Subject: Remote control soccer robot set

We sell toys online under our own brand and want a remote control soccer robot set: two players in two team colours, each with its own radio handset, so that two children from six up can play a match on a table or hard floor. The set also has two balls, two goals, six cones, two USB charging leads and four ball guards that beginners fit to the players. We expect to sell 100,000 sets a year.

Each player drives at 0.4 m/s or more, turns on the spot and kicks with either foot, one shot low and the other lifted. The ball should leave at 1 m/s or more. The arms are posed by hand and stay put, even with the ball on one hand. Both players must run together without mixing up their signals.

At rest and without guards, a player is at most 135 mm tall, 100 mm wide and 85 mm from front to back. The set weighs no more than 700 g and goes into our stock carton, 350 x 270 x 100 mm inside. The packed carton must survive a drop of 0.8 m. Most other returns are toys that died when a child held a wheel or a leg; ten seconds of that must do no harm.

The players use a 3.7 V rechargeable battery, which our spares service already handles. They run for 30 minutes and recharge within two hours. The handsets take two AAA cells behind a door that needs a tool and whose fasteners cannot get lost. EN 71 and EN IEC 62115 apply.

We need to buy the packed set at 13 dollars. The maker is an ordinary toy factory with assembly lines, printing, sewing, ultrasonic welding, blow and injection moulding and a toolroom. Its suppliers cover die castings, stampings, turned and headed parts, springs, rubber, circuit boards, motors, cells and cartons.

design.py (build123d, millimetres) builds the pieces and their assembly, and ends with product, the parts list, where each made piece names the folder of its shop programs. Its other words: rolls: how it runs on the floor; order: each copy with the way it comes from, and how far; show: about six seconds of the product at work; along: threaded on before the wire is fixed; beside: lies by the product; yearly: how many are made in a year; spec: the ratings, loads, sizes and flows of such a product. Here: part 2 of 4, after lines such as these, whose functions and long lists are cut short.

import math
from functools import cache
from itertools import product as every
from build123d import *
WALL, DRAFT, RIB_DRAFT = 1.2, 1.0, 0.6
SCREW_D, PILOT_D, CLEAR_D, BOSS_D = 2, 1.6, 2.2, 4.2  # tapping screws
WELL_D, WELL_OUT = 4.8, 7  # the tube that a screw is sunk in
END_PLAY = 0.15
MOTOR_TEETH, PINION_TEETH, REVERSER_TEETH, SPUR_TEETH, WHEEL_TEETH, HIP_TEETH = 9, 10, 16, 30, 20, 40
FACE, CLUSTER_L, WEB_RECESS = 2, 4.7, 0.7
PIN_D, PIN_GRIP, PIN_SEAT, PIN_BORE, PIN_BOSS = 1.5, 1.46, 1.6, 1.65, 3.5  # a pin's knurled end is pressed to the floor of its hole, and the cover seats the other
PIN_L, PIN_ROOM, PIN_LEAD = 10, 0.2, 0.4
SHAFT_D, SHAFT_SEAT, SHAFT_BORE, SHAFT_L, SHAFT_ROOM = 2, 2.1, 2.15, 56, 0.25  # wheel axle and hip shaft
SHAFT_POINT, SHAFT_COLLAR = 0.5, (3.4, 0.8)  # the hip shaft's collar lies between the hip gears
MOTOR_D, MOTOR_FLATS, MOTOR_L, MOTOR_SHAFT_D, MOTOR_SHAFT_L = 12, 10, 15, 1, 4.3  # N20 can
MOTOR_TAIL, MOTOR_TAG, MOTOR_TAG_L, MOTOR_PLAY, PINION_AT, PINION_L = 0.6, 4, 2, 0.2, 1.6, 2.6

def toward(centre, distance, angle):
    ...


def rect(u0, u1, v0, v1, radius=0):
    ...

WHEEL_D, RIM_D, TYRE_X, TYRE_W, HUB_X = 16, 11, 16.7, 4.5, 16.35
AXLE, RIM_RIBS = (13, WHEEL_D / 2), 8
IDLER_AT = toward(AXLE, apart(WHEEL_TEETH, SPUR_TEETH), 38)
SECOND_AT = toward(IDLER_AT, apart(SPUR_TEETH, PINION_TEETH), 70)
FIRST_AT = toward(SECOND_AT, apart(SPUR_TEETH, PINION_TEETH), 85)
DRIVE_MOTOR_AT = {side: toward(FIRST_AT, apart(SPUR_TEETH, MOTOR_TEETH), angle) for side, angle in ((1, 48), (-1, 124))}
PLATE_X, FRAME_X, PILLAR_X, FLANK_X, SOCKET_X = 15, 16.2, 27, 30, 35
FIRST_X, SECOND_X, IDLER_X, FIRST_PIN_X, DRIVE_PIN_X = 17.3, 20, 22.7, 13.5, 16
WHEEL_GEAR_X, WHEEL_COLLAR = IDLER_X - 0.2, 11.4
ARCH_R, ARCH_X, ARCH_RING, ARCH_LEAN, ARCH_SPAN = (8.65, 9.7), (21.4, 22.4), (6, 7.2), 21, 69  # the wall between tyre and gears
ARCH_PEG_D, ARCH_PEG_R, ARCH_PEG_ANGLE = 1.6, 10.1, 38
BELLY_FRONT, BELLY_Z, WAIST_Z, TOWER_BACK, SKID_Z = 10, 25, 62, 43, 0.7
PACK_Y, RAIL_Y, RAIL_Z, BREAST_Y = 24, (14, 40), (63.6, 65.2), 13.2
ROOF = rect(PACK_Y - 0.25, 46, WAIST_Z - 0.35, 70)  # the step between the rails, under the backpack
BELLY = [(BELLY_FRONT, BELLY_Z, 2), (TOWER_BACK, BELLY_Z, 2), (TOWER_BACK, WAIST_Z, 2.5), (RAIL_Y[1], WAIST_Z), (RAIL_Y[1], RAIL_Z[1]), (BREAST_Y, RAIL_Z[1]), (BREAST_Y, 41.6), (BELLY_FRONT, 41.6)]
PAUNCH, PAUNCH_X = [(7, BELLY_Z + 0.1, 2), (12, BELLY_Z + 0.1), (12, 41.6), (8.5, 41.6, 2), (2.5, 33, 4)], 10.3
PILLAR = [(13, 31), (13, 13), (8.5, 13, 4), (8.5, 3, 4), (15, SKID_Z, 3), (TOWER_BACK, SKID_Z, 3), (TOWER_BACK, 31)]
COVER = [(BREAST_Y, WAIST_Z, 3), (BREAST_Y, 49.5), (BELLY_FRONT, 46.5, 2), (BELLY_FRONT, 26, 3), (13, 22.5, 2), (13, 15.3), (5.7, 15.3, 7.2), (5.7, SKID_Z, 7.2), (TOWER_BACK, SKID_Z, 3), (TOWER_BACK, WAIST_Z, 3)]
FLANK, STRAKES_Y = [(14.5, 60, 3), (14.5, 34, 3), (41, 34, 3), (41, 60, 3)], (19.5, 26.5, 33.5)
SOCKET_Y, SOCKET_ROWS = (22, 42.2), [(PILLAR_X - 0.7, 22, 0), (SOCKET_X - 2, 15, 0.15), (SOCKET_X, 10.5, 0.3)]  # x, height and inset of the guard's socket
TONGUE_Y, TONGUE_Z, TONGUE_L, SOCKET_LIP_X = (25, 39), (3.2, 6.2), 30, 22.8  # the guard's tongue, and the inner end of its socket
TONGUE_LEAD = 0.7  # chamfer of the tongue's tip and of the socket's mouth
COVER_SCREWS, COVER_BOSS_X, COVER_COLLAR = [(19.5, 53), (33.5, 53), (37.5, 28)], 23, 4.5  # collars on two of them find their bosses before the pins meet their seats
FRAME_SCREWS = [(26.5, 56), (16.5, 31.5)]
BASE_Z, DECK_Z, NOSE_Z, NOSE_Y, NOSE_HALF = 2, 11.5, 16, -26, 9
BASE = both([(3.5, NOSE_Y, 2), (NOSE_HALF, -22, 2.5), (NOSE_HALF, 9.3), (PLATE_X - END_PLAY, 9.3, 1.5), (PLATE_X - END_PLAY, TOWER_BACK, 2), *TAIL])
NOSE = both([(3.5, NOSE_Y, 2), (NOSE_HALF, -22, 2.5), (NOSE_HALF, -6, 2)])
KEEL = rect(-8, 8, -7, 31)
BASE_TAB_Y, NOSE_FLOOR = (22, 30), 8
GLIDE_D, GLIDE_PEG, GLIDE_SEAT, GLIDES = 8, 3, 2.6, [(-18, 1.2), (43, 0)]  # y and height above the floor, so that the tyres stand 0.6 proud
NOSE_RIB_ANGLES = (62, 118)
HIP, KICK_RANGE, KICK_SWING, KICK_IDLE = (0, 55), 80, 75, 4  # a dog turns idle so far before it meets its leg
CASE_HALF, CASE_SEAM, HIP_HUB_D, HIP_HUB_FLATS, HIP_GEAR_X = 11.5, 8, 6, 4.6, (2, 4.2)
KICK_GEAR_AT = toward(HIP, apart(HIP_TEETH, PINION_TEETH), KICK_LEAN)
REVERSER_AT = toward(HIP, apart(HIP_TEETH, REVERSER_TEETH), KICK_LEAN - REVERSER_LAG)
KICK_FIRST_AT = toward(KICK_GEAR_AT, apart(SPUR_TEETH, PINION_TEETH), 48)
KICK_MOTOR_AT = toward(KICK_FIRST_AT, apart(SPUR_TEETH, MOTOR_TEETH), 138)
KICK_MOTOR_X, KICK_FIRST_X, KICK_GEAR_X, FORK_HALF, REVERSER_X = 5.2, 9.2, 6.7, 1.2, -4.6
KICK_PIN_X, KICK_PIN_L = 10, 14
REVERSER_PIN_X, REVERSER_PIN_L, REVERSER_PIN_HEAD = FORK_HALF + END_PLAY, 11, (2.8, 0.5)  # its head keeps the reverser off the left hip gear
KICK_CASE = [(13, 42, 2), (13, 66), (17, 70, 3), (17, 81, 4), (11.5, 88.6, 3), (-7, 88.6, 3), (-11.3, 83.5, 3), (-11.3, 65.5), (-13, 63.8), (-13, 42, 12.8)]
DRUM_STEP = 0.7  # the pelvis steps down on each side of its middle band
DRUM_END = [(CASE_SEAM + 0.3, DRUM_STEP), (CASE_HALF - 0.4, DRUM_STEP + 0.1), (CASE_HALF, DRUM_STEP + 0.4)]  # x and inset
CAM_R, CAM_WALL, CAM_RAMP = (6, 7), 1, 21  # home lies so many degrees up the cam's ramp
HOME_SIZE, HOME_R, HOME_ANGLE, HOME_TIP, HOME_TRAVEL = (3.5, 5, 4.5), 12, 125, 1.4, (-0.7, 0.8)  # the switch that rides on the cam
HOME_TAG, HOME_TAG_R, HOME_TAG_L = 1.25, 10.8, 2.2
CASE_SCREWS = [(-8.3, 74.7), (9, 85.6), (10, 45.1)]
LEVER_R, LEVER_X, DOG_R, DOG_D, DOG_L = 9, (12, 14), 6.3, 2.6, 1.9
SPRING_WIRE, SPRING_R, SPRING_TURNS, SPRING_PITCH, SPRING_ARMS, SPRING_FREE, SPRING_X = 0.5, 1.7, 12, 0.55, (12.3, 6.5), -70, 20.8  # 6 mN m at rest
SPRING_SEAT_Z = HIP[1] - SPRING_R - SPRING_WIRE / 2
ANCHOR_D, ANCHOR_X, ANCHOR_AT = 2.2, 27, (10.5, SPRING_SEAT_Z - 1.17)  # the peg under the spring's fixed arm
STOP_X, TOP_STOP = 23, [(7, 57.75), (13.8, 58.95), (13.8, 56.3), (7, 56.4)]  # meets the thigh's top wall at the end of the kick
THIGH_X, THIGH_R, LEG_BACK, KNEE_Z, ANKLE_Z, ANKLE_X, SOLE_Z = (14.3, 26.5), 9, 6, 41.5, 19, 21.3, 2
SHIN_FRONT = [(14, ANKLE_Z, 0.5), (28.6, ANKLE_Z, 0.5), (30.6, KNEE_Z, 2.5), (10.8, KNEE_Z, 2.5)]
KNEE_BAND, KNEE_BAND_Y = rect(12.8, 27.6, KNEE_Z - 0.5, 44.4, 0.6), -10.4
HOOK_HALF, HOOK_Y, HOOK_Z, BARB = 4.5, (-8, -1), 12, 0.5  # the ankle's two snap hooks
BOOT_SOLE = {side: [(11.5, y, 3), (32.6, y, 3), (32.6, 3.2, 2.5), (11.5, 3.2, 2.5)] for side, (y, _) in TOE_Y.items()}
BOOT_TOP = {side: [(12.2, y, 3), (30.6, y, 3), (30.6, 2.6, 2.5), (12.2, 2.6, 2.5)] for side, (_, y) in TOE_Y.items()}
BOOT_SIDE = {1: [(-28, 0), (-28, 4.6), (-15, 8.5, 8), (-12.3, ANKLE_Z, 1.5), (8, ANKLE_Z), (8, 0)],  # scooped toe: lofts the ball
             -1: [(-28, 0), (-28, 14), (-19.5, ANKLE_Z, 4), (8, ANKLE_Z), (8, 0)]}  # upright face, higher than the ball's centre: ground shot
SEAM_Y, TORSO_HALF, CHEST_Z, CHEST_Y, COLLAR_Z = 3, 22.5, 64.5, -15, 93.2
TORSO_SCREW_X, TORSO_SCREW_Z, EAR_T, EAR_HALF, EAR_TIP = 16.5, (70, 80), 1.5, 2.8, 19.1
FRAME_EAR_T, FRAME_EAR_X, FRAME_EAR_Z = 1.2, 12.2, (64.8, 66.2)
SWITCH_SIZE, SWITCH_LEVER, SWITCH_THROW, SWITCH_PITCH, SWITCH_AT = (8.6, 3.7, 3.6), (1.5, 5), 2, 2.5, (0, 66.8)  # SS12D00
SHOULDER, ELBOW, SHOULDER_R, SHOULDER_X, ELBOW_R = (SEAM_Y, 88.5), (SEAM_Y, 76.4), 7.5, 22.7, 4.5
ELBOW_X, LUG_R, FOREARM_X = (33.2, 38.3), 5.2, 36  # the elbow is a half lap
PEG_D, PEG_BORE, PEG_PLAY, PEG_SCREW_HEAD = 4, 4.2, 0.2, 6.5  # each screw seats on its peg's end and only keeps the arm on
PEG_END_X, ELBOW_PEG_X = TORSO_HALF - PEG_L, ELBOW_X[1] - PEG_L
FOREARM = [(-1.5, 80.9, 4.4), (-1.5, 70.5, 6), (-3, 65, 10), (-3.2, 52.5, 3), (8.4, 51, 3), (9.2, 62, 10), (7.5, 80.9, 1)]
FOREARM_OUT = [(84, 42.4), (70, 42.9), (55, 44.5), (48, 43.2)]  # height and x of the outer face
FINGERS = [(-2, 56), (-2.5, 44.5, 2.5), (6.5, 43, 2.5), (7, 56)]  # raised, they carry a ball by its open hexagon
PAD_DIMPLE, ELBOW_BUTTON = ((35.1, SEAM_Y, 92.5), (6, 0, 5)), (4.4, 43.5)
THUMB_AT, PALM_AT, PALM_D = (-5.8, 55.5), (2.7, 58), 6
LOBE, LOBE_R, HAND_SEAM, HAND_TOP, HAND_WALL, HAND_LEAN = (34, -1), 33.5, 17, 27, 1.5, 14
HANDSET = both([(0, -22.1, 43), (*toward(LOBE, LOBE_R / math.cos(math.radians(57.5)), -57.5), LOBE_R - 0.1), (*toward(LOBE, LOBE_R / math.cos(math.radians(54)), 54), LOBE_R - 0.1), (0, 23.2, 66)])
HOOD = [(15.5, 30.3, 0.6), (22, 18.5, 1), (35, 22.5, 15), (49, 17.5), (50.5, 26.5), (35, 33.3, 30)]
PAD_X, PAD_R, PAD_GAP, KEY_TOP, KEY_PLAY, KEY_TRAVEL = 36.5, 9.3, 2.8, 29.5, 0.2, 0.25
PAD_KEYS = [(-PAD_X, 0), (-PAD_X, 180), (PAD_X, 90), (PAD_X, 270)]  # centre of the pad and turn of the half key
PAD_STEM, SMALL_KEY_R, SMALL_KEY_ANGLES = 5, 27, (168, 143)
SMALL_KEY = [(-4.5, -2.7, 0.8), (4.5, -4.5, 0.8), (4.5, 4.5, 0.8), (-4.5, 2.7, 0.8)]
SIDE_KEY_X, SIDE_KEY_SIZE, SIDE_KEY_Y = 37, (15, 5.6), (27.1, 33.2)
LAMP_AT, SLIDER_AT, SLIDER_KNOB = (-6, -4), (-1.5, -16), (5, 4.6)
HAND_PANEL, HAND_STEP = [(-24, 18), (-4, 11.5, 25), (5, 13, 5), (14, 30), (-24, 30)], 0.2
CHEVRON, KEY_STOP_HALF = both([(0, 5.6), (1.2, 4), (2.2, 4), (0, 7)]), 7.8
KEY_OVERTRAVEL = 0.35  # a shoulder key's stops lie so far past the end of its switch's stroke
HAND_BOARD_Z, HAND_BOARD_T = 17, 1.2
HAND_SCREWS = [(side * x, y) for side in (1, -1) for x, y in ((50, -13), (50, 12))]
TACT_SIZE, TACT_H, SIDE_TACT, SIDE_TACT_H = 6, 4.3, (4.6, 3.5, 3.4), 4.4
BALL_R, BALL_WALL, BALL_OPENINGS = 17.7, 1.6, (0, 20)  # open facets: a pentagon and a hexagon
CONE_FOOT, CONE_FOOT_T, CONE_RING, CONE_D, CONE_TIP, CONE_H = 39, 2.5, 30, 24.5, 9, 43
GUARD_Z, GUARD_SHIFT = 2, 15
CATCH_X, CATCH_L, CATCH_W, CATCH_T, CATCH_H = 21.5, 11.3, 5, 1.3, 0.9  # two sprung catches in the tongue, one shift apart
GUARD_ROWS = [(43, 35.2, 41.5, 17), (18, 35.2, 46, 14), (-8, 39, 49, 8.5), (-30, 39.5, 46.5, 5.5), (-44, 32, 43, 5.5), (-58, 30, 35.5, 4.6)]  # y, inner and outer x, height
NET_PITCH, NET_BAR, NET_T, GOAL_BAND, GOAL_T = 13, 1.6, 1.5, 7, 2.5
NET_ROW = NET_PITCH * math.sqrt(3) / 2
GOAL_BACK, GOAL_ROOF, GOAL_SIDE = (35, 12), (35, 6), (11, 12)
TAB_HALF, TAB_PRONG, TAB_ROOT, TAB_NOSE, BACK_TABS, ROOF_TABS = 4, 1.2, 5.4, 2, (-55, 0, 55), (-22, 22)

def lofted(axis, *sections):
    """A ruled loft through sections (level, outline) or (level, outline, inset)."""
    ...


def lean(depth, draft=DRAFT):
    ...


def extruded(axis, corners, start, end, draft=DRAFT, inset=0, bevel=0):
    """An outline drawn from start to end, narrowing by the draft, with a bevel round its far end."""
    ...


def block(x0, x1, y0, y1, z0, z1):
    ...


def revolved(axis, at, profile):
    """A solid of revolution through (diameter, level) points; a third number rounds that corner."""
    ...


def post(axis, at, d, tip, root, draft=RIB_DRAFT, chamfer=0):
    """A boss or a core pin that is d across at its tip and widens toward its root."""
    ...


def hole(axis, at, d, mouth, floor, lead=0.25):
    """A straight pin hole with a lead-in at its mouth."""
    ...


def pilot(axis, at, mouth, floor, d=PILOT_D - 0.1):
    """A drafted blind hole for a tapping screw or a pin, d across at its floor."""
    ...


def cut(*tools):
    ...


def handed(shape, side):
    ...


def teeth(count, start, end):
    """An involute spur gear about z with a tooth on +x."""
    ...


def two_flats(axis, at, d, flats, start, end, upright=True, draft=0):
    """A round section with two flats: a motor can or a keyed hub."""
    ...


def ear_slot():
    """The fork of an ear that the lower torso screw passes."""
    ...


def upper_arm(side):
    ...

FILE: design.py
def forearm(side):
    rim, lap = FOREARM_X, ELBOW_X[1]

    def lengthwise(inset):
        """The forearm's outer face: it leans outward to the wrist, and its edges are bevelled."""
        plan = lambda x: [(30, -9), (x - 2.6, -3.4), (x, SEAM_Y - 3, 3), (x, SEAM_Y + 3, 3), (x - 2.6, 9.4), (30, 15)]
        return lofted("z", *((z, plan(x), inset) for z, x in FOREARM_OUT))

    with BuildPart(mode=Mode.PRIVATE) as arm:
        add(extruded("x", FOREARM, rim, 46) & lengthwise(0))
        add(extruded("x", FINGERS, rim, rim + 4, 3, bevel=1))
        add(extruded("x", [(THUMB_AT[0], THUMB_AT[1] + 1.3), (THUMB_AT[0], THUMB_AT[1] - 1.3), (-2.4, 53.6), (-2.4, 60)], rim, rim + 3.4, 3, bevel=0.6))
        add([revolved("x", THUMB_AT, [(4.3, rim), (4.2, rim + 3.2, 1.5), (1, rim + 4)]), post("x", ELBOW, *ELBOW_BUTTON, ELBOW_BUTTON[1] - 1.5, 8, 0.4)])
        cut(extruded("x", FOREARM, rim - 0.1, 46, inset=WALL) & lengthwise(WALL))
        inside = extruded("x", FOREARM, rim, 46, inset=WALL / 2) & lengthwise(WALL / 2)
        add([post("x", PALM_AT, PALM_D, rim - 2.8, 46, chamfer=0.6) & inside.fuse(block(rim - 3, rim + 1, -2, 7, 53, 63))])  # ball of the hand
        add(extruded("x", rect(ELBOW[0] - 0.5, ELBOW[0] + 0.5, PALM_AT[1], ELBOW[1]), rim + 0.2, 46, -RIB_DRAFT) & inside)  # rib
        cut(block(rim - 1, lap, -10, 15, ELBOW[1] - LUG_R - 0.3, 85))
        add([post("x", ELBOW, PEG_D - 0.04, ELBOW_PEG_X, lap, chamfer=0.2), post("x", ELBOW, PEG_D + 3, lap, 45) & inside])
        cut(post("x", PALM_AT, PALM_D - 2.6, 42.9, rim - 3), pilot("x", ELBOW, ELBOW_PEG_X, 41.3))
        cut(*(extruded("x", rect(y - 0.2, y + 0.2, 42, 49.5), rim + 3.5, rim + 5, -30) for y in (-0.2, 2.1, 4.4)))  # between the fingers
    return handed(arm.part, side)


# ---- Legs and boots

def hip_bore(side):
    """The hole for the hip shaft with its lead-in, which a side core forms."""
    x0, x1 = THIGH_X
    return handed(revolved("x", HIP, [(SHAFT_BORE + 0.9, x0 - 30), (SHAFT_BORE + 0.9, x0), (SHAFT_BORE, x0 + 0.45), (SHAFT_BORE, x1 + 1)]), side)


def leg(side, bored=True):
    x0, x1 = THIGH_X
    top = HIP[1] + THIGH_R
    front = rect(x0, x1, KNEE_Z - 0.8, top + 3)
    profile = [(-THIGH_R - 1.5, 36), (-THIGH_R, 47, 4), (-THIGH_R, top, THIGH_R - 0.1), (THIGH_R, top, THIGH_R - 0.1), (THIGH_R, 36)]
    with BuildPart(mode=Mode.PRIVATE) as limb:
        thigh = lambda inset, back: extruded("y", front, back, -12, RIB_DRAFT, inset) & extruded("x", profile, 10, 30, 0, inset)
        bevel = lambda inset: extruded("z", [(x0 - 2, -12), (x1 - 5, -12), (x1 + 2, -5), (x1 + 2, 12), (x0 - 2, 12)], 30, 70, 0, inset)
        add([thigh(0, LEG_BACK) & bevel(0), extruded("y", KNEE_BAND, LEG_BACK, KNEE_BAND_Y, RIB_DRAFT) & bevel(-0.8)])
        shin_plan = lambda x_in, x_out, y: [(x_in - 1, 8), (x_in - 1, y + 2.6), (x_in + 2, y, 2), (x_out - 2, y, 2), (x_out + 1, y + 2.6), (x_out + 1, 8)]
        shin_face = lambda inset: lofted("z", (ANKLE_Z - 1, shin_plan(14, 28.6, -10.6), inset), (KNEE_Z - 2, shin_plan(11, 30.4, -14.2), inset), (KNEE_Z + 1 - inset / 2, shin_plan(11, 30.4, -10.8), inset))
        add(extruded("y", SHIN_FRONT, LEG_BACK, -15, RIB_DRAFT) & shin_face(0))
        cut(extruded("y", SHIN_FRONT, LEG_BACK + 1, -15, RIB_DRAFT, WALL) & shin_face(WALL))
        cut(thigh(WALL, LEG_BACK + 1) & bevel(WALL))
        cut(extruded("x", [(2.5, 17), (LEG_BACK + 0.1, 36), (10, 36), (10, 17)], 5, 35, 0))  # the calf narrows to the ankle
        cut(extruded("y", rect(x0 - 1, x1 - WALL, HIP[1] + 4.6, top + 1), LEG_BACK + 1, -1.5, RIB_DRAFT))  # open at the top, for the spring's fixed arm
        across = lambda low, high: rect(x0 + 0.6, x1 - 0.6, low, high)
        coil = SPRING_R + SPRING_WIRE  # shelf, roof and rib hold the wound spring on the axis until the leg is on its shaft
        shelf = lofted("y", (0.5 - THIGH_R, across(SPRING_SEAT_Z - 1.3, SPRING_SEAT_Z + 0.03)), (LEG_BACK, across(SPRING_SEAT_Z - 1.15, SPRING_SEAT_Z - 0.17)))
        roof = extruded("y", across(HIP[1] + coil, HIP[1] + coil + 1), 0.8, 0.8 - THIGH_R, -RIB_DRAFT)
        rib = extruded("y", rect(SPRING_X - 0.5, SPRING_X + 0.5, SPRING_SEAT_Z - 0.5, HIP[1] + coil + 0.5), -coil, 0.5 - THIGH_R, -RIB_DRAFT)
        add([shelf & bevel(WALL / 2), roof & bevel(WALL / 2), rib])
        pad = -DOG_D / 2 - DOG_R * math.sin(math.radians(KICK_IDLE))
        cut(extruded("x", [(pad, HIP[1] - 8), (10, HIP[1] - 8.3), (10, top), (-1.5, top), (-1.5, HIP[1] + 4.4), (4.3, HIP[1] + 4.2, 4), (4.3, HIP[1] - 4.2, 4), (pad, HIP[1] - 4.4)], x0 - 1, FRAME_X, 0))  # the dog's way
        for way in (1, -1):
            hook = [(HOOK_HALF - WALL, ANKLE_Z + 0.6), (HOOK_HALF - WALL, HOOK_Z - 2.2), (HOOK_HALF - 0.3, HOOK_Z - 2.2), (HOOK_HALF + BARB, HOOK_Z - 0.5), (HOOK_HALF + BARB, HOOK_Z), (HOOK_HALF, HOOK_Z), (HOOK_HALF, ANKLE_Z + 0.6)]
            add(extruded("y", [(ANKLE_X + way * u, v) for u, v in hook], HOOK_Y[1], HOOK_Y[0], RIB_DRAFT))
        if bored:
            cut(hip_bore(1))
    return handed(limb.part, side)


def boot(side):
    shape = lambda inset, sole: extruded("x", BOOT_SIDE[side], 5, 40, 0, inset) & lofted("z", (sole, BOOT_SOLE[side], inset), (ANKLE_Z + 1, BOOT_TOP[side], inset))
    slot = rect(ANKLE_X - HOOK_HALF - 0.05, ANKLE_X + HOOK_HALF + 0.05, HOOK_Y[0] - 0.1, HOOK_Y[1] + 0.1)
    with BuildPart(mode=Mode.PRIVATE) as shoe:
        add(shape(0, SOLE_Z))
        cut(shape(WALL, SOLE_Z - 0.5))
        add(extruded("z", slot, ANKLE_Z - 0.5, HOOK_Z + 0.15, RIB_DRAFT, -WALL - 0.1))
        cut(extruded("z", slot, HOOK_Z, ANKLE_Z + 0.1, -DRAFT))
    return handed(shoe.part, side)


# ---- Drive unit: two frames that hold the motors, and a gear cover on each

DRIVE_PINS = [(FIRST_AT, FIRST_X, CLUSTER_L, FIRST_PIN_X), (SECOND_AT, SECOND_X, CLUSTER_L, DRIVE_PIN_X), (IDLER_AT, IDLER_X, FACE, DRIVE_PIN_X)]  # place, x and length of the gear, x of its pin
TONGUE_SLOT = rect(TONGUE_Y[0] - 0.15, TONGUE_Y[1] + 0.15, TONGUE_Z[0] - 0.15, TONGUE_Z[1] + 0.15)


def motor_sleeve(at, floor, mouth, upright):
    """The wall round a motor's can, and the room for the can."""
    return (two_flats("x", at, MOTOR_D + 2.3, MOTOR_FLATS + 2 * WALL + 0.1, mouth, floor, upright, RIB_DRAFT),
            two_flats("x", at, MOTOR_D + 0.1, MOTOR_FLATS + 0.1, floor, mouth, upright, RIB_DRAFT))


def frame(side):
    with BuildPart(mode=Mode.PRIVATE) as half:
        sagging = [(y, z - 0.4 * (z == BELLY_Z), *radius) for y, z, *radius in BELLY]  # over the pillar the floor's draft is turned round
        add([lofted("x", (0, BELLY), (FRAME_X, sagging, lean(FRAME_X, RIB_DRAFT))), extruded("x", PAUNCH, 0, PAUNCH_X, RIB_DRAFT, bevel=1.5), extruded("x", PILLAR, FRAME_X, PLATE_X, 0, 0.2)])
        cut(extruded("x", ROOF, 0, PLATE_X, RIB_DRAFT), extruded("x", BELLY, 0, PLATE_X, RIB_DRAFT, WALL) - extruded("x", ROOF, 0, PLATE_X, -RIB_DRAFT, 0.1 - WALL))
        cut(extruded("x", [(15 if y == 12 else y, *rest) for y, *rest in PAUNCH], 0, PAUNCH_X - WALL, RIB_DRAFT, WALL, 0.7) & block(0, 10, 0, 12.5, 20, 50))
        cut(extruded("x", rect(15.5, 21.5, WAIST_Z, 70, 1), 0, 6))  # way for the motor leads
        (front, back), (low, high) = RAIL_Y, RAIL_Z
        rail = [(front, low + 0.6), (front + 1.5, low), (back - 1.8, low + 0.15), (back - 0.3, low + 0.6), (back - 0.3, high - 0.2), (front, high - 0.2)]  # rides on the ledges of back shell and backpack
        add(extruded("x", rail, FRAME_X, FRAME_X + 2, RIB_DRAFT))
        z, (under, over), face = TORSO_SCREW_Z[0], FRAME_EAR_Z, SEAM_Y + FRAME_EAR_T
        ear = [(SEAM_Y, under), (front + 5, under), (front + 5, over), (face, over), (face, z + EAR_HALF), (SEAM_Y, z + EAR_HALF)]  # the lower torso screw clamps its fork
        add(extruded("x", ear, FRAME_EAR_X, EAR_TIP, RIB_DRAFT, -0.02) - ear_slot())
        add([block(PLATE_X - 1.7, PLATE_X, y, y + 6, DECK_Z + 0.1, DECK_Z + 0.1 + WALL) for y in (BASE_TAB_Y[0] - 7, BASE_TAB_Y[1] + 1)])  # ledges that hold the base down
        sleeve, can = motor_sleeve(DRIVE_MOTOR_AT[side], PLATE_X, PLATE_X - 8, True)
        add(sleeve)
        cut(can, hole("x", DRIVE_MOTOR_AT[side], 6.4, PLATE_X, FRAME_X))
        add(post("x", DRIVE_MOTOR_AT[-side], 2.8, MOTOR_L + MOTOR_TAIL - PLATE_X + MOTOR_PLAY, PLATE_X))  # backs the other side's motor
        add(post("x", FIRST_AT, PIN_BOSS, FIRST_PIN_X - WALL, PLATE_X))
        for at, x, _, floor in DRIVE_PINS:
            add(post("x", at, PIN_BOSS, x - END_PLAY, FRAME_X, DRAFT))
            cut(hole("x", at, PIN_GRIP, x - END_PLAY, floor))
        cut(*(hole("x", toward(AXLE, ARCH_PEG_R, ARCH_LEAN + way * ARCH_PEG_ANGLE), ARCH_PEG_D + 0.1, FRAME_X, PLATE_X) for way in (1, -1)))
        for at in COVER_SCREWS:
            add(post("x", at, BOSS_D, COVER_BOSS_X, FRAME_X, chamfer=0.3))
            cut(pilot("x", at, COVER_BOSS_X, FRAME_X + 0.2))
        for at in FRAME_SCREWS:
            if side > 0:
                add(post("x", at, WELL_OUT - 0.3, 0, PLATE_X))
                cut(post("x", at, WELL_D - 0.3, WALL, FRAME_X), hole("x", at, CLEAR_D, WALL, 0))
            else:
                add(post("x", at, BOSS_D, 0, PLATE_X))
                cut(pilot("x", at, 0, 9))
        cut(hole("x", AXLE, SHAFT_SEAT, PLATE_X, FRAME_X), extruded("x", TONGUE_SLOT, PLATE_X, FRAME_X, 0))
        cut(extruded("x", rect(*BASE_TAB_Y, DECK_Z - WALL, DECK_Z), PLATE_X, FRAME_X, 0, -END_PLAY))
    return handed(half.part, side)


def gear_cover(side):
    socket = lambda inset: lofted("x", *((x - inset, rect(*SOCKET_Y, 1, top, 3), by + inset) for x, top, by in SOCKET_ROWS))
    with BuildPart(mode=Mode.PRIVATE) as cover:
        add([extruded("x", COVER, FRAME_X, PILLAR_X, RIB_DRAFT, bevel=0.6), extruded("x", FLANK, PILLAR_X, FLANK_X, 25), socket(0)])
        add([extruded("x", rect(y - 1, y + 1, 38, 48, 0.8), FLANK_X, FLANK_X + 0.6, 20) for y in STRAKES_Y])
        add(post("x", AXLE, 5.5, SHAFT_L / 2 + SHAFT_ROOM + 1.1, PILLAR_X, 15))
        cut(extruded("x", COVER, FRAME_X, PILLAR_X - WALL, RIB_DRAFT, WALL), extruded("x", FLANK, PILLAR_X - WALL, FLANK_X - WALL, 25, 0.8))
        add(extruded("x", rect(TONGUE_Y[0] + 3, TONGUE_Y[1] - 3, TONGUE_Z[1], TONGUE_Z[1] + 1.5), PILLAR_X - WALL, SOCKET_LIP_X, 0))  # lip that the guard's catches snap behind
        cut(lofted("x", (SOCKET_X, TONGUE_SLOT, -TONGUE_LEAD), (SOCKET_X - TONGUE_LEAD, TONGUE_SLOT), (SOCKET_LIP_X, TONGUE_SLOT, -0.13)))
        cut(lofted("x", (PILLAR_X - WALL, rect(23.6, 40.6, TONGUE_Z[1] + 1.6, 20.5, 2)), (SOCKET_X - 2.6, rect(23.9, 40.3, TONGUE_Z[1] + 1.8, 13.6, 2))))
        cut(post("x", AXLE, 2 * ARCH_R[1] + 0.2, ARCH_X[1], FRAME_X, RIB_DRAFT))  # seats on the wheel arch
        inside = extruded("x", COVER, FRAME_X, PILLAR_X - 0.3, 0, 0.5).fuse(extruded("x", FLANK, PILLAR_X - 0.3, FLANK_X - 0.5, 25, 0.4), socket(0.5))
        for at, x, length, floor in DRIVE_PINS:
            add(post("x", at, PIN_BOSS, x + length + END_PLAY, FLANK_X) & inside)
            cut(hole("x", at, PIN_SEAT, x + length + END_PLAY, floor + PIN_L + PIN_ROOM, PIN_LEAD))
        add(post("x", AXLE, BOSS_D, IDLER_X + FACE + 0.2 + END_PLAY, PILLAR_X - 0.5))
        cut(hole("x", AXLE, SHAFT_SEAT, IDLER_X + FACE + 0.2 + END_PLAY, SHAFT_L / 2 + SHAFT_ROOM, PIN_LEAD))
        for at in COVER_SCREWS:
            add(post("x", at, WELL_OUT, COVER_BOSS_X, FLANK_X) & inside)
            cut(post("x", at, WELL_D, COVER_BOSS_X + WALL, FLANK_X + 1), hole("x", at, CLEAR_D, COVER_BOSS_X + WALL, COVER_BOSS_X))
        for at in COVER_SCREWS[::2]:
            mouth = COVER_BOSS_X - COVER_COLLAR
            add(post("x", at, WELL_OUT - 0.5, mouth, COVER_BOSS_X) - pilot("x", at, mouth, COVER_BOSS_X, BOSS_D + 0.1))
        add([extruded("x", stop, FRAME_X, STOP_X, RIB_DRAFT) for stop in (rect(LEG_BACK, BELLY_FRONT + 0.6, KNEE_Z - 1.6, KNEE_Z), TOP_STOP)])  # the leg's two stops
        add(extruded("x", rect(BELLY_FRONT + 0.6, 17, KNEE_Z - 1.3, KNEE_Z - 0.3), FRAME_X, FLANK_X, -RIB_DRAFT) & inside)  # rib behind it
        add(post("x", DRIVE_MOTOR_AT[side], 2.2, PLATE_X + MOTOR_SHAFT_L + 0.4, FLANK_X) & inside)  # keeps the pinion on its shaft
    return handed(cover.part, side)


def make_wheel_arch():
    """Shuts the tyre off from the gears, all but the wheel's collar. z is the distance from the player's middle; the wall lies on +x."""
    (inner, outer), (under, top) = ARCH_R, ARCH_X
    fan = [(0, 0), *(toward((0, 0), 2 * outer, way * ARCH_SPAN) for way in (-1, 0, 1))]
    with BuildPart() as arch:
        add(post("z", (0, 0), 2 * outer, top, FRAME_X) & extruded("z", fan, FRAME_X, top, RIB_DRAFT))
        for way in (1, -1):
            at = toward((0, 0), ARCH_PEG_R, way * ARCH_PEG_ANGLE)
            add([post("z", at, ARCH_PEG_D + 0.9, FRAME_X + 2, FRAME_X), post("z", at, ARCH_PEG_D, PLATE_X + 0.1, FRAME_X, 0, 0.2)])
        cut(post("z", (0, 0), 2 * inner, under, FRAME_X))
        add(post("z", (0, 0), 2 * ARCH_RING[1], top, under))
        cut(post("z", (0, 0), 2 * ARCH_RING[0], top, under))
    return arch.part


def make_base():
    with BuildPart() as base:
        add(extruded("z", BASE, BASE_Z, DECK_Z, bevel=0.5))
        add([extruded("z", NOSE, BASE_Z, NOSE_Z), extruded("z", KEEL, DECK_Z - 1, NOSE_Z - 1.5, 8, bevel=0.6)])
        cut(*(extruded("z", BASE, BASE_Z, DECK_Z - WALL, inset=WALL) - extruded("z", NOSE, NOSE_FLOOR - WALL, NOSE_Z, -DRAFT, -0.1)).solids())
        cut(extruded("z", rect(-KEEL[1][0], KEEL[1][0], -7.2, KEEL[2][1]), DECK_Z - WALL - 0.5, NOSE_Z - 1.5 - WALL, 8, WALL + 0.2))
        cut(extruded("z", NOSE, NOSE_Z, NOSE_FLOOR, inset=WALL + 0.2))
        for y, height in GLIDES:
            top = NOSE_FLOOR if y < 0 else DECK_Z
            add(post("z", (0, y), GLIDE_PEG + 2.6, GLIDE_SEAT + height, top - 0.5))
            cut(hole("z", (0, y), GLIDE_PEG + 0.12, GLIDE_SEAT + height, top - 1))
        y, height = GLIDES[0]
        rib = extruded("z", rect(GLIDE_PEG / 2 + 0.7, 11.5, -0.5, 0.5), GLIDE_SEAT + height + 0.3, NOSE_FLOOR - 0.5, -RIB_DRAFT)
        add([rib.moved(Location((0, y, 0), (0, 0, angle))) for angle in NOSE_RIB_ANGLES])
        for side in (1, -1):
            add(handed(block(PLATE_X - 1.2, FRAME_X - 0.1, *BASE_TAB_Y, DECK_Z - WALL, DECK_Z), side))
            cut(handed(extruded("z", rect(PLATE_X - 2, PLATE_X + 1, AXLE[0] - 1.2, AXLE[0] + 1.2), BASE_Z, AXLE[1] + SHAFT_D / 2 + 0.05), side))
            cut(handed(extruded("z", rect(PLATE_X - 2, PLATE_X + 1, BASE_TAB_Y[0] - 0.3, TONGUE_Y[1] + 0.3), BASE_Z, DECK_Z - WALL), side))
    return base.part


def make_glide():
    with BuildPart() as glide:
        add(revolved("z", (0, 0), [(2, 0), (GLIDE_D - 0.6, 0.7, 1.2), (GLIDE_D, GLIDE_SEAT)]))
        add(post("z", (0, 0), GLIDE_PEG, GLIDE_SEAT + 2.7, GLIDE_SEAT, 0, 0.3))
    return glide.part


def make_wheel():
    """Its gear is moulded with it; z = 0 is the hub's inner end."""
    gear, end = WHEEL_GEAR_X - HUB_X, IDLER_X + FACE + 0.2 - HUB_X
    with BuildPart() as wheel:
        add([teeth(WHEEL_TEETH, gear, end), post("z", (0, 0), RIM_D, TYRE_X - HUB_X, gear, chamfer=0.3), post("z", (0, 0), WHEEL_COLLAR, TYRE_X + TYRE_W - HUB_X, gear)])
        add([post("z", toward((0, 0), RIM_D / 2 - 0.2, 360 * (k + 0.5) / RIM_RIBS), 0.9, 1.2, TYRE_X + TYRE_W - HUB_X) for k in range(RIM_RIBS)])  # ribs that bite into the tyre
        cut(post("z", (0, 0), RIM_D - 2.6, gear - 1, 0))
        add(post("z", (0, 0), BOSS_D, 0, gear))
        cut(hole("z", (0, 0), SHAFT_BORE, 0, end))
    return wheel.part


def make_tyre():
    with BuildPart() as tyre:
        add(revolved("z", (0, 0), [(WHEEL_D - 0.1, 0, 0.8), (WHEEL_D, TYRE_W / 2), (WHEEL_D - 0.1, TYRE_W, 0.8)]))
        cut(post("z", (0, 0), RIM_D - 0.3, 0, TYRE_W))  # stretched on by 3 %
    return tyre.part


def make_pinion():
    with BuildPart() as pinion:
        add(teeth(MOTOR_TEETH, 0, PINION_L))
        cut(hole("z", (0, 0), MOTOR_SHAFT_D - 0.02, 0, PINION_L, 0.15))  # the shaft's knurl bites 0.08 into it
    return pinion.part


def cluster(length):
    with BuildPart(mode=Mode.PRIVATE) as gear:
        add(teeth(SPUR_TEETH, 0, FACE))
        cut(revolved("z", (0, 0), [(11.2, 0), (11, WEB_RECESS)]) - post("z", (0, 0), BOSS_D, 0, 1, 3))
        if length > FACE:
            add(teeth(PINION_TEETH, FACE, length))
        cut(hole("z", (0, 0), PIN_BORE, 0, length, 0.15))
    return gear.part


def make_cluster_gear():
    return cluster(CLUSTER_L)


def make_idler():
    return cluster(FACE)


# ---- Kick unit

def make_kick_gear():
    return cluster(KICK_GEAR_X + FORK_HALF)


def make_reverser():
    length = FORK_HALF - REVERSER_X
    with BuildPart() as gear:
        add(teeth(REVERSER_TEETH, 0, length))
        cut(hole("z", (0, 0), PIN_BORE, 0, length, 0.15))
    return gear.part


def cam_form(start, end, draft, inset=0):
    """A low and a high half, joined by ramps that are tangent to the low one; the low half lies on +x and +y."""
    low, high = (r - inset for r in CAM_R)
    return extruded("z", [(-9, -9), (low, -9), (low, low, low), (-9, low)], start, end, -draft) & post("z", (0, 0), 2 * high, start, end, draft)


HIP_GEAR_END, HIP_WEB, HIP_SHOULDER = SHAFT_COLLAR[1] / 2 + 0.05, HIP_GEAR_X[1] - 0.8, CASE_HALF - WALL - END_PLAY


def hip_gear(shoulder):
    """z is the distance from the player's middle; the shoulder runs on the case's wall, and the flats at the hub's end drive the kick lever."""
    with BuildPart(mode=Mode.PRIVATE) as gear:
        add(teeth(HIP_TEETH, *HIP_GEAR_X))
        cut(revolved("z", (0, 0), [(16.7, HIP_GEAR_X[1]), (16.5, HIP_WEB)]))
        add([post("z", (0, 0), HIP_HUB_D - 1, HIP_GEAR_END, HIP_GEAR_X[0]), post("z", (0, 0), HIP_HUB_D, LEVER_X[0], HIP_GEAR_X[0] + 0.5), shoulder])
        add(two_flats("z", (0, 0), HIP_HUB_D, HIP_HUB_FLATS, LEVER_X[0], LEVER_X[1] + END_PLAY))
        cut(hole("z", (0, 0), SHAFT_BORE, HIP_GEAR_END, LEVER_X[1] + END_PLAY))
    return gear.part


def make_hip_gear():
    with BuildPart() as gear:
        add(hip_gear(post("z", (0, 0), HIP_HUB_D + 2, HIP_SHOULDER, HIP_WEB)))
    return gear.part


def make_cam_gear():
    """The right hip's gear; its shoulder is the cam that works the home switch."""
    cam = cam_form(HIP_SHOULDER, HIP_WEB, RIB_DRAFT) - cam_form(HIP_SHOULDER, HIP_WEB, -RIB_DRAFT, CAM_WALL)
    with BuildPart() as gear:
        add(hip_gear(cam.rotate(Axis.Z, 180 - HOME_ANGLE + CAM_RAMP)))
    return gear.part


def make_hip_shaft():
    """Pointed, so that each leg's two bores and its spring thread on."""
    (wide, thick), end = SHAFT_COLLAR, SHAFT_L / 2
    half = [(SHAFT_D - 2 * SHAFT_POINT, end), (SHAFT_D, end - SHAFT_POINT), (SHAFT_D, thick / 2, 0.2), (wide, thick / 2, 0.3)]
    with BuildPart() as shaft:
        add(revolved("z", (0, 0), [*((d, -z, *radius) for d, z, *radius in half), *reversed(half)]))
    return shaft.part


def make_kick_lever():
    """A disc with the dog that pushes the thigh; the dog lies on -y."""
    thick = LEVER_X[1] - LEVER_X[0]
    with BuildPart() as lever:
        add(post("z", (0, 0), 2 * LEVER_R, thick, 0, chamfer=0.3))
        add(post("z", (0, -DOG_R), DOG_D, thick + DOG_L, thick, 0, 0.3))
        cut(two_flats("z", (0, 0), HIP_HUB_D + 0.15, HIP_HUB_FLATS + 0.12, 0, thick))
    return lever.part


def case_ear(side):
    """A forked ear that the lower torso screw clamps."""
    z = TORSO_SCREW_Z[0]
    ear = extruded("x", rect(SEAM_Y - EAR_T, SEAM_Y, z - EAR_HALF, z + EAR_HALF), CASE_HALF - 0.5, EAR_TIP, RIB_DRAFT, -0.03)
    return handed(ear - ear_slot(), side)


KICK_PINS = [(KICK_GEAR_AT, -FORK_HALF, KICK_GEAR_X, KICK_PIN_L), (KICK_FIRST_AT, KICK_FIRST_X - CLUSTER_L, KICK_FIRST_X, PIN_L)]


def at_home(r0, r1, half, start, end):
    """A block on the home switch's radius."""
    return extruded("x", rect(r0, r1, HIP[1] - half, HIP[1] + half), start, end, 0).rotate(Axis((0, *HIP), (1, 0, 0)), HOME_ANGLE)


def make_kick_case():
    """Its round lower end is the pelvis."""
    floor = WALL - CASE_HALF
    with BuildPart() as case:
        add(lofted("x", (CASE_SEAM, KICK_CASE), (-CASE_SEAM, KICK_CASE, lean(2 * CASE_SEAM, RIB_DRAFT)), *((-x, KICK_CASE, inset) for x, inset in DRUM_END)))
        cut(lofted("x", (CASE_SEAM, KICK_CASE, WALL), (1.2 - CASE_SEAM, KICK_CASE, WALL + lean(2 * CASE_SEAM, RIB_DRAFT)), (0.4 - CASE_SEAM, KICK_CASE, WALL + DRUM_STEP), (floor, KICK_CASE, WALL + DRUM_STEP + 0.1)))
        inside = lofted("x", (CASE_SEAM, KICK_CASE, 0.5), (1 - CASE_SEAM, KICK_CASE, 0.7), (-CASE_SEAM, KICK_CASE, 1.3), (floor - 0.3, KICK_CASE, 1.4))
        sleeve, can = motor_sleeve(KICK_MOTOR_AT, floor, 1, False)
        corner = extruded("x", rect(-12, KICK_MOTOR_AT[0] + 4, KICK_MOTOR_AT[1], 90), floor, 1, RIB_DRAFT)
        add([sleeve & inside, corner & inside, case_ear(-1), post("x", ANCHOR_AT, ANCHOR_D, -ANCHOR_X, 0.5 - CASE_HALF, chamfer=0.6)])
        cut(can)
        cut(*(extruded("x", rect(KICK_MOTOR_AT[0] + way * MOTOR_TAG - 1, KICK_MOTOR_AT[0] + way * MOTOR_TAG + 1, KICK_MOTOR_AT[1] - 1.5, KICK_MOTOR_AT[1] + 1.5), floor, -CASE_HALF, 0) for way in (1, -1)))
        cut(post("x", KICK_MOTOR_AT, 4, floor - 0.2, floor, 0))
        add(extruded("x", rect(KICK_GEAR_AT[0], 14, REVERSER_AT[1] - 0.5, REVERSER_AT[1] + 0.5), REVERSER_X - 0.6, floor, -RIB_DRAFT) & inside)  # braces the reverser's boss
        seats = [*((at, x, KICK_PIN_X - length) for at, x, _, length in KICK_PINS), (REVERSER_AT, REVERSER_X, REVERSER_PIN_X - REVERSER_PIN_L)]
        for at, x, end in seats:
            add(post("x", at, PIN_BOSS, x - END_PLAY, floor))
            cut(hole("x", at, PIN_GRIP, x - END_PLAY, end))
        near, half = HOME_R - HOME_SIZE[2], HOME_SIZE[1] / 2 + 0.05
        add(at_home(near + 0.2, HOME_R + 1, half + 1, floor, floor + 2.5) & inside)  # pocket of the home switch
        cut(at_home(near, HOME_R + 0.05, half, floor, floor + 2.5), at_home(HOME_TAG_R - 0.8, HOME_TAG_R + 0.8, HOME_TAG + 0.8, floor, -CASE_HALF))
        for at in CASE_SCREWS:
            add(post("x", at, BOSS_D + 0.6, CASE_SEAM, floor - 0.3) & inside)
            cut(pilot("x", at, CASE_SEAM, CASE_SEAM - 9))
        cut(hole("x", HIP, HIP_HUB_D + 0.2, floor, -CASE_HALF))
    return case.part


def make_kick_lid():
    floor = CASE_HALF - WALL
    with BuildPart() as lid:
        add(lofted("x", (CASE_SEAM, KICK_CASE, DRUM_STEP - 0.1), *((x, KICK_CASE, inset) for x, inset in DRUM_END[1:])))
        cut(lofted("x", (CASE_SEAM, KICK_CASE, WALL + DRUM_STEP - 0.1), (floor, KICK_CASE, WALL + DRUM_STEP)))
        inside = lofted("x", (CASE_SEAM, KICK_CASE, 1.2), (floor + 0.3, KICK_CASE, 1.4))
        add([case_ear(1), post("x", ANCHOR_AT, ANCHOR_D, ANCHOR_X, CASE_HALF - 0.5, chamfer=0.6)])
        for at, _, x, _ in KICK_PINS:
            add(post("x", at, PIN_BOSS, x + END_PLAY, floor))
            cut(hole("x", at, PIN_SEAT, x + END_PLAY, KICK_PIN_X + PIN_ROOM, 0.25))
        for angle in (45, 190):  # posts that keep the motor in its sleeve
            add(post("x", toward(KICK_MOTOR_AT, 4.6, angle), 1.8, KICK_MOTOR_X + MOTOR_PLAY, floor))
        for at in CASE_SCREWS:
            add(post("x", at, BOSS_D + 0.6, CASE_SEAM, floor + 0.3) & inside)
            cut(hole("x", at, CLEAR_D, CASE_HALF, CASE_SEAM))
        cut(hole("x", HIP, HIP_HUB_D + 0.2, floor, CASE_HALF))
    return lid.part

def make_return_spring():
    """Its axis is z; the fixed arm runs to +x, the leg's arm to -x."""
    half = SPRING_TURNS * SPRING_PITCH / 2
    with BuildPart() as spring:
        add(post("z", (0, 0), 2 * SPRING_R + SPRING_WIRE + 0.02, -half - SPRING_WIRE / 2 - 0.01, half + SPRING_WIRE / 2 + 0.01, 0))
        cut(post("z", (0, 0), 2 * SPRING_R - SPRING_WIRE - 0.02, -half - 1, half + 1, 0))
        add([post("x", (-SPRING_R, -half), SPRING_WIRE, SPRING_ARMS[0], 0, 0), post("x", (-SPRING_R, half), SPRING_WIRE, -SPRING_ARMS[1], 0, 0)])
    return spring.part


def handed_piece(shape, side):
    with BuildPart() as piece:
        add(shape(side))
    return piece.part


def make_left_frame():
    return handed_piece(frame, 1)


def make_right_frame():
    return handed_piece(frame, -1)


def make_left_cover():
    return handed_piece(gear_cover, 1)


def make_right_cover():
    return handed_piece(gear_cover, -1)


def make_left_leg():
    return handed_piece(leg, 1)


def make_right_leg():
    return handed_piece(leg, -1)


def make_left_boot():
    return handed_piece(boot, 1)


def make_right_boot():
    return handed_piece(boot, -1)


def make_left_upper_arm():
    return handed_piece(upper_arm, 1)


def make_right_upper_arm():
    return handed_piece(upper_arm, -1)


def make_left_forearm():
    return handed_piece(forearm, 1)


def make_right_forearm():
    return handed_piece(forearm, -1)


# ---- Ball, cone and guards

@cache
def ball_facets():
    """The 32 faces of a truncated icosahedron of radius 1, with a pentagon on top."""
    ring = lambda turn, way: [Vector(*toward((0, 0), 2, turn + 72 * k), way) / math.sqrt(5) for k in range(5)]
    poles = [Vector(0, 0, 1), *ring(0, 1), *ring(36, -1), Vector(0, 0, -1)]
    near = lambda a, b: 0.1 < a.dot(b) < 0.9
    corners = [(2 * a + b).normalized() for a in poles for b in poles if near(a, b)]
    middles = [(a + b + c).normalized() for i, a in enumerate(poles) for j, b in enumerate(poles[:i]) for c in poles[:j] if near(a, b) and near(b, c) and near(a, c)]
    facets = []
    for normal in poles + middles:
        plane = Plane((0, 0, 0), z_dir=normal)
        facets.append((normal, sorted((c for c in corners if c.dot(normal) > 0.9), key=lambda c: math.atan2(c.dot(plane.y_dir), c.dot(plane.x_dir)))))
    return facets


def make_ball_half():
    """Sixteen facets, two of them open; the seam runs along the facets' edges."""
    facets = [corners for k, (normal, corners) in enumerate(ball_facets()) if normal.Z > 0 and k not in BALL_OPENINGS]
    sides = [(a, b) for corners in facets for a, b in zip(corners, corners[1:] + corners[:1])]
    rims = [(a, b) for a, b in sides if not any((a - d).length + (b - c).length < 1e-6 for c, d in sides)]
    outer, inner = BALL_R, BALL_R - BALL_WALL / 0.92
    faces = [[c * r for c in corners] for corners in facets for r in (outer, inner)] + [[a * outer, b * outer, b * inner, a * inner] for a, b in rims]
    with BuildPart() as half:
        add(Solid(Shell([Face(Wire.make_polygon(f)) for f in faces])).fix())
    return half.part


def make_cone():
    octagon = [(*toward((0, 0), CONE_FOOT / 2 / math.cos(math.pi / 8), 22.5 + 45 * k), 1) for k in range(8)]
    with BuildPart() as cone:
        add(extruded("z", octagon, 0, CONE_FOOT_T, 3, bevel=0.6))
        add(revolved("z", (0, 0), [(CONE_RING + 1, CONE_FOOT_T), (CONE_RING, CONE_FOOT_T + 1.5), (CONE_D, CONE_FOOT_T + 1.7, 0.8), (CONE_TIP, CONE_H, 4.5)]))
        cut(extruded("z", octagon, 0, CONE_FOOT_T - WALL, 3, WALL + 0.3))
        cut(revolved("z", (0, 0), [(CONE_RING - 1.6, 1), (CONE_RING - 2.2, CONE_FOOT_T + 0.4), (CONE_D - 2.1, CONE_FOOT_T + 0.5, 1), (CONE_TIP - 2, CONE_H - WALL, 3.3)]))
    return cone.part


def guard(side):
    """Drawn as fitted: pushed home the pair opens 60 mm; drawn out until the socket lies between the two catches, 90."""
    section = lambda x0, x1, high: [(x0, GUARD_Z), (x1, GUARD_Z), (x1 - 0.3, high * 0.4 + 1), (x0 + (x1 - x0) * 0.45, high, 0.8), (x0 + 0.4, high - 0.3, 0.5)]
    tip, middle, top = SOCKET_X - TONGUE_L, sum(TONGUE_Y) / 2, TONGUE_Z[1]
    with BuildPart(mode=Mode.PRIVATE) as ski:
        add(lofted("y", *((y, section(*sizes)) for y, *sizes in GUARD_ROWS)) & extruded("z", rect(20, 60, GUARD_ROWS[-1][0], GUARD_ROWS[0][0]), GUARD_Z, 20, 3))
        room = lambda x0, x1, high: [(x0 + 1.3, 0), (x1 - 1.2, 0), (x1 - 1.7, high * 0.35), (x0 + (x1 - x0) * 0.45 + 0.3, high * 0.8 - 1), (x0 + 1.65, high * 0.8 - 1.1)]
        cut(lofted("y", *((y, room(*sizes)) for y, *sizes in GUARD_ROWS[:-1])) & extruded("z", rect(20, 60, GUARD_ROWS[-2][0] + 1, GUARD_ROWS[0][0] - 1.5), 0, 20, 3))
        add([extruded("z", rect(tip, SOCKET_X + 1.4, *TONGUE_Y, 0.8), *TONGUE_Z), block(SOCKET_X + 0.1, SOCKET_X + 1.4, TONGUE_Y[0] - 1, TONGUE_Y[1] + 1, GUARD_Z, TONGUE_Z[0])])
        for z, way in zip(TONGUE_Z, (1, -1)):  # lead-in
            cut(extruded("y", [(tip - 0.5, z + way * (TONGUE_LEAD + 0.25)), (tip + 2 * TONGUE_LEAD + 0.5, z - way * 0.25), (tip - 0.5, z - way * 0.25)], TONGUE_Y[0] - 1, TONGUE_Y[1] + 1, 0))
        for x in (CATCH_X, CATCH_X - GUARD_SHIFT):
            root = x + CATCH_L + 0.3
            catch = [(x - 1.5, top - CATCH_T), (root, top - CATCH_T), (root, top), (x + 1.5, top), (x + 1.5 - CATCH_H, top + CATCH_H), (x - 1.5 + CATCH_H, top + CATCH_H), (x - 1.5, top)]
            cut(block(x - 2.5, x + CATCH_L, middle - CATCH_W / 2 - 1, middle + CATCH_W / 2 + 1, *TONGUE_Z))
            add(extruded("y", catch, middle - CATCH_W / 2, middle + CATCH_W / 2, 0))
    return handed(ski.part, side)


def make_left_guard():
    return handed_piece(guard, 1)


def make_right_guard():
    return handed_piece(guard, -1)


# ---- Goal

def panel_size(cells):
    return cells[0] * NET_PITCH / 2 + 2 * GOAL_BAND, cells[1] * NET_ROW + 2 * GOAL_BAND


GOAL_W, (GOAL_D, GOAL_H) = panel_size(GOAL_BACK)[0], panel_size(GOAL_SIDE)
ROOF_SHIFT = (GOAL_D - GOAL_BAND - GOAL_T - panel_size(GOAL_ROOF)[1]) / 2 - 0.2  # the roof lies in front of the back


def goal_panel(cells, tabs=()):
    """A honeycomb in a frame, flat on z = 0; tabs are the places along y of the clips at each end."""
    x, y = (size / 2 for size in panel_size(cells))
    field = rect(GOAL_BAND - x, x - GOAL_BAND, GOAL_BAND - y, y - GOAL_BAND)
    opening = extruded("z", [toward((0, 0), (NET_PITCH - NET_BAR) / math.sqrt(3), 30 + 60 * k) for k in range(6)], 0, NET_T, -3)
    grid = [Pos(field[0][0] + k * NET_PITCH / 2, field[0][1] + row * NET_ROW) for row in range(cells[1] + 1) for k in range(row % 2, cells[0] + 1, 2)]
    catch, inner = x + GOAL_T + 0.15, TAB_HALF - TAB_PRONG
    prong = [(x - TAB_ROOT - 1, inner), (catch + TAB_NOSE, inner), (catch + TAB_NOSE, TAB_HALF - 0.4), (catch + 0.4, TAB_HALF + BARB), (catch, TAB_HALF + BARB), (catch, TAB_HALF), (x - TAB_ROOT - 1, TAB_HALF)]
    with BuildPart(mode=Mode.PRIVATE) as panel:
        add(extruded("z", rect(-x, x, -y, y, 1), 0, GOAL_T) - extruded("z", field, 0, GOAL_T, -3))
        if tabs:
            cut(*(handed(extruded("z", rect(x - TAB_ROOT, x + 1, at - TAB_HALF - WALL, at + TAB_HALF + WALL), 0, GOAL_T, -DRAFT), side) for at in tabs for side in (1, -1)))
            add([handed(extruded("z", [(u, at + way * v) for u, v in prong], 0, GOAL_T), side) for at in tabs for side in (1, -1) for way in (1, -1)])
            add([handed(extruded("z", rect(x - TAB_ROOT - 1, catch, at - inner + WALL, at + inner - WALL, 0.5), 0, GOAL_T), side) for at in tabs for side in (1, -1)])  # tongue between the prongs
        add(extruded("z", field, 0, NET_T, 0, -0.3).cut(*(opening.moved(place) for place in grid)))
    return panel.part


def make_goal_back():
    with BuildPart() as back:
        add(goal_panel(GOAL_BACK, BACK_TABS))
    return back.part


def make_goal_roof():
    with BuildPart() as roof:
        add(goal_panel(GOAL_ROOF, [at - ROOF_SHIFT for at in ROOF_TABS]))
    return roof.part


def make_goal_side():
    """It has slots in both posts, so it serves on either side."""
    x, y, long, wide = (GOAL_D - GOAL_BAND) / 2, (GOAL_H - GOAL_BAND) / 2, TAB_HALF + 0.1, GOAL_T / 2 + 0.1
    slots = [*(rect(way * x - wide, way * x + wide, at - long, at + long) for way in (1, -1) for at in BACK_TABS), *(rect(at - long, at + long, y - wide, y + wide) for at in ROOF_TABS)]
    with BuildPart() as side:
        add(goal_panel(GOAL_SIDE))
        cut(*(lofted("z", (0, slot, -0.4), (0.4, slot), (GOAL_T, slot)) for slot in slots))
    return side.part


# ---- Handset

KEY_FLANGE = HAND_TOP - HAND_WALL - 0.35  # the keys float on their switches, so none is held down
KEY_FOOT = HAND_BOARD_Z + HAND_BOARD_T + TACT_H
PAD_PLACES = [Location((x, 0, 0), (0, 0, turn)) for x, turn in PAD_KEYS]
SMALL_PLACES = [Location((*toward((PAD_X, 0), SMALL_KEY_R, angle), 0), (0, 0, angle)) for angle in SMALL_KEY_ANGLES]


def half_round(grow, start, end, draft=DRAFT, bevel=0):
    """Half of a direction pad."""
    d = 2 * (PAD_R + grow)
    rim = [(d, start), (d - 2 * lean(end - start, draft), end - bevel), *([(d - 2 * bevel - 0.2, end)] if bevel else [])]
    return revolved("z", (0, 0), rim) & extruded("z", rect(-15, 15, PAD_GAP / 2 - grow, 15), start, end, draft)


def make_handset_top():
    under, board = HAND_TOP - HAND_WALL, HAND_BOARD_Z + HAND_BOARD_T
    bridge = [(-22, -9), (-12, -8.5, 10), (PAD_X - 16, -5), (PAD_X - 16, 0.2), (-8, 1.5, 12), (-22, 10)]
    with BuildPart() as top:
        add(extruded("z", HANDSET, HAND_SEAM, HAND_TOP, HAND_LEAN, bevel=1.5))
        cut(extruded("z", HAND_PANEL, HAND_TOP + 0.1, HAND_TOP - HAND_STEP, 30))
        add([handed(extruded("z", HOOD, HAND_SEAM, HAND_TOP + 0.5, 5, bevel=0.4), side) for side in (1, -1)])
        add([post("z", (-PAD_X, 0), 39, HAND_TOP + 0.8, HAND_TOP, 30), extruded("z", bridge, HAND_TOP, HAND_TOP + 0.8, 30)])
        add(revolved("z", (PAD_X, 0), [(37, HAND_TOP), (35, HAND_TOP + 1.6, 0.6), (0, HAND_TOP + 1.6)]))
        cut(post("z", (-PAD_X, 0), 25, HAND_TOP, HAND_TOP + 2, 30), post("z", (PAD_X, 0), 25, HAND_TOP, HAND_TOP + 2, 55))
        cut(extruded("z", rect(-2, PAD_X - 19, -4, -1.8, 0.5), HAND_TOP + 1, HAND_TOP + 0.3, 20))  # groove along the bridge
        cut(extruded("z", HANDSET, HAND_SEAM, under, HAND_LEAN, HAND_WALL, 0.8))
        wide, high = SIDE_KEY_SIZE[0] / 2 + KEY_PLAY, HAND_SEAM + SIDE_KEY_SIZE[1] + 2 * KEY_PLAY
        for side in (1, -1):
            add(handed(extruded("z", rect(SIDE_KEY_X - wide - 1.6, SIDE_KEY_X + wide + 1.6, SIDE_KEY_Y[0] + 0.45, 35), under, HAND_SEAM, RIB_DRAFT, -0.1) & extruded("z", HANDSET, HAND_SEAM, under, HAND_LEAN, 0.7), side))
            cut(handed(extruded("z", rect(SIDE_KEY_X - wide, SIDE_KEY_X + wide, SIDE_KEY_Y[0] - 1, 36), HAND_SEAM, high, RIB_DRAFT, -0.05), side))
            (x0, x1), stop, back = (SIDE_KEY_X + way * KEY_STOP_HALF for way in (-1, 1)), SIDE_KEY_Y[0] - 1 - KEY_TRAVEL - KEY_OVERTRAVEL, SIDE_KEY_Y[0] - 1 - SIDE_TACT_H
            cradle = [(x0, back - 1.1), (x1, back - 1.1), (x1, stop), (x1 - 1.1, stop), (x1 - 1.1, back), (x0 + 1.1, back), (x0 + 1.1, stop), (x0, stop)]
            add(handed(extruded("z", cradle, under + 0.3, board + 0.3, RIB_DRAFT), side))  # backs the shoulder key's switch and limits the key's rocking
        for at in HAND_SCREWS:
            add(post("z", at, BOSS_D, board, under))
            cut(pilot("z", at, board, under))
        cut(*(half_round(KEY_PLAY, under, HAND_TOP + 0.1, 0).moved(place) for place in PAD_PLACES))
        cut(*(extruded("z", SMALL_KEY, under, HAND_TOP + 1, 0, -KEY_PLAY).moved(place) for place in SMALL_PLACES))
        x, y = (SLIDER_KNOB[0] + SWITCH_THROW) / 2 + 2 * KEY_PLAY, SLIDER_KNOB[1] / 2 + KEY_PLAY
        window = rect(SLIDER_AT[0] - x, SLIDER_AT[0] + x, SLIDER_AT[1] - y, SLIDER_AT[1] + y)
        cut(extruded("z", window, under, HAND_TOP, 0), extruded("z", window, HAND_TOP, HAND_TOP - HAND_STEP, 30, -0.8), hole("z", LAMP_AT, 3.2, HAND_TOP + 0.8, under, 0.5))
    return top.part
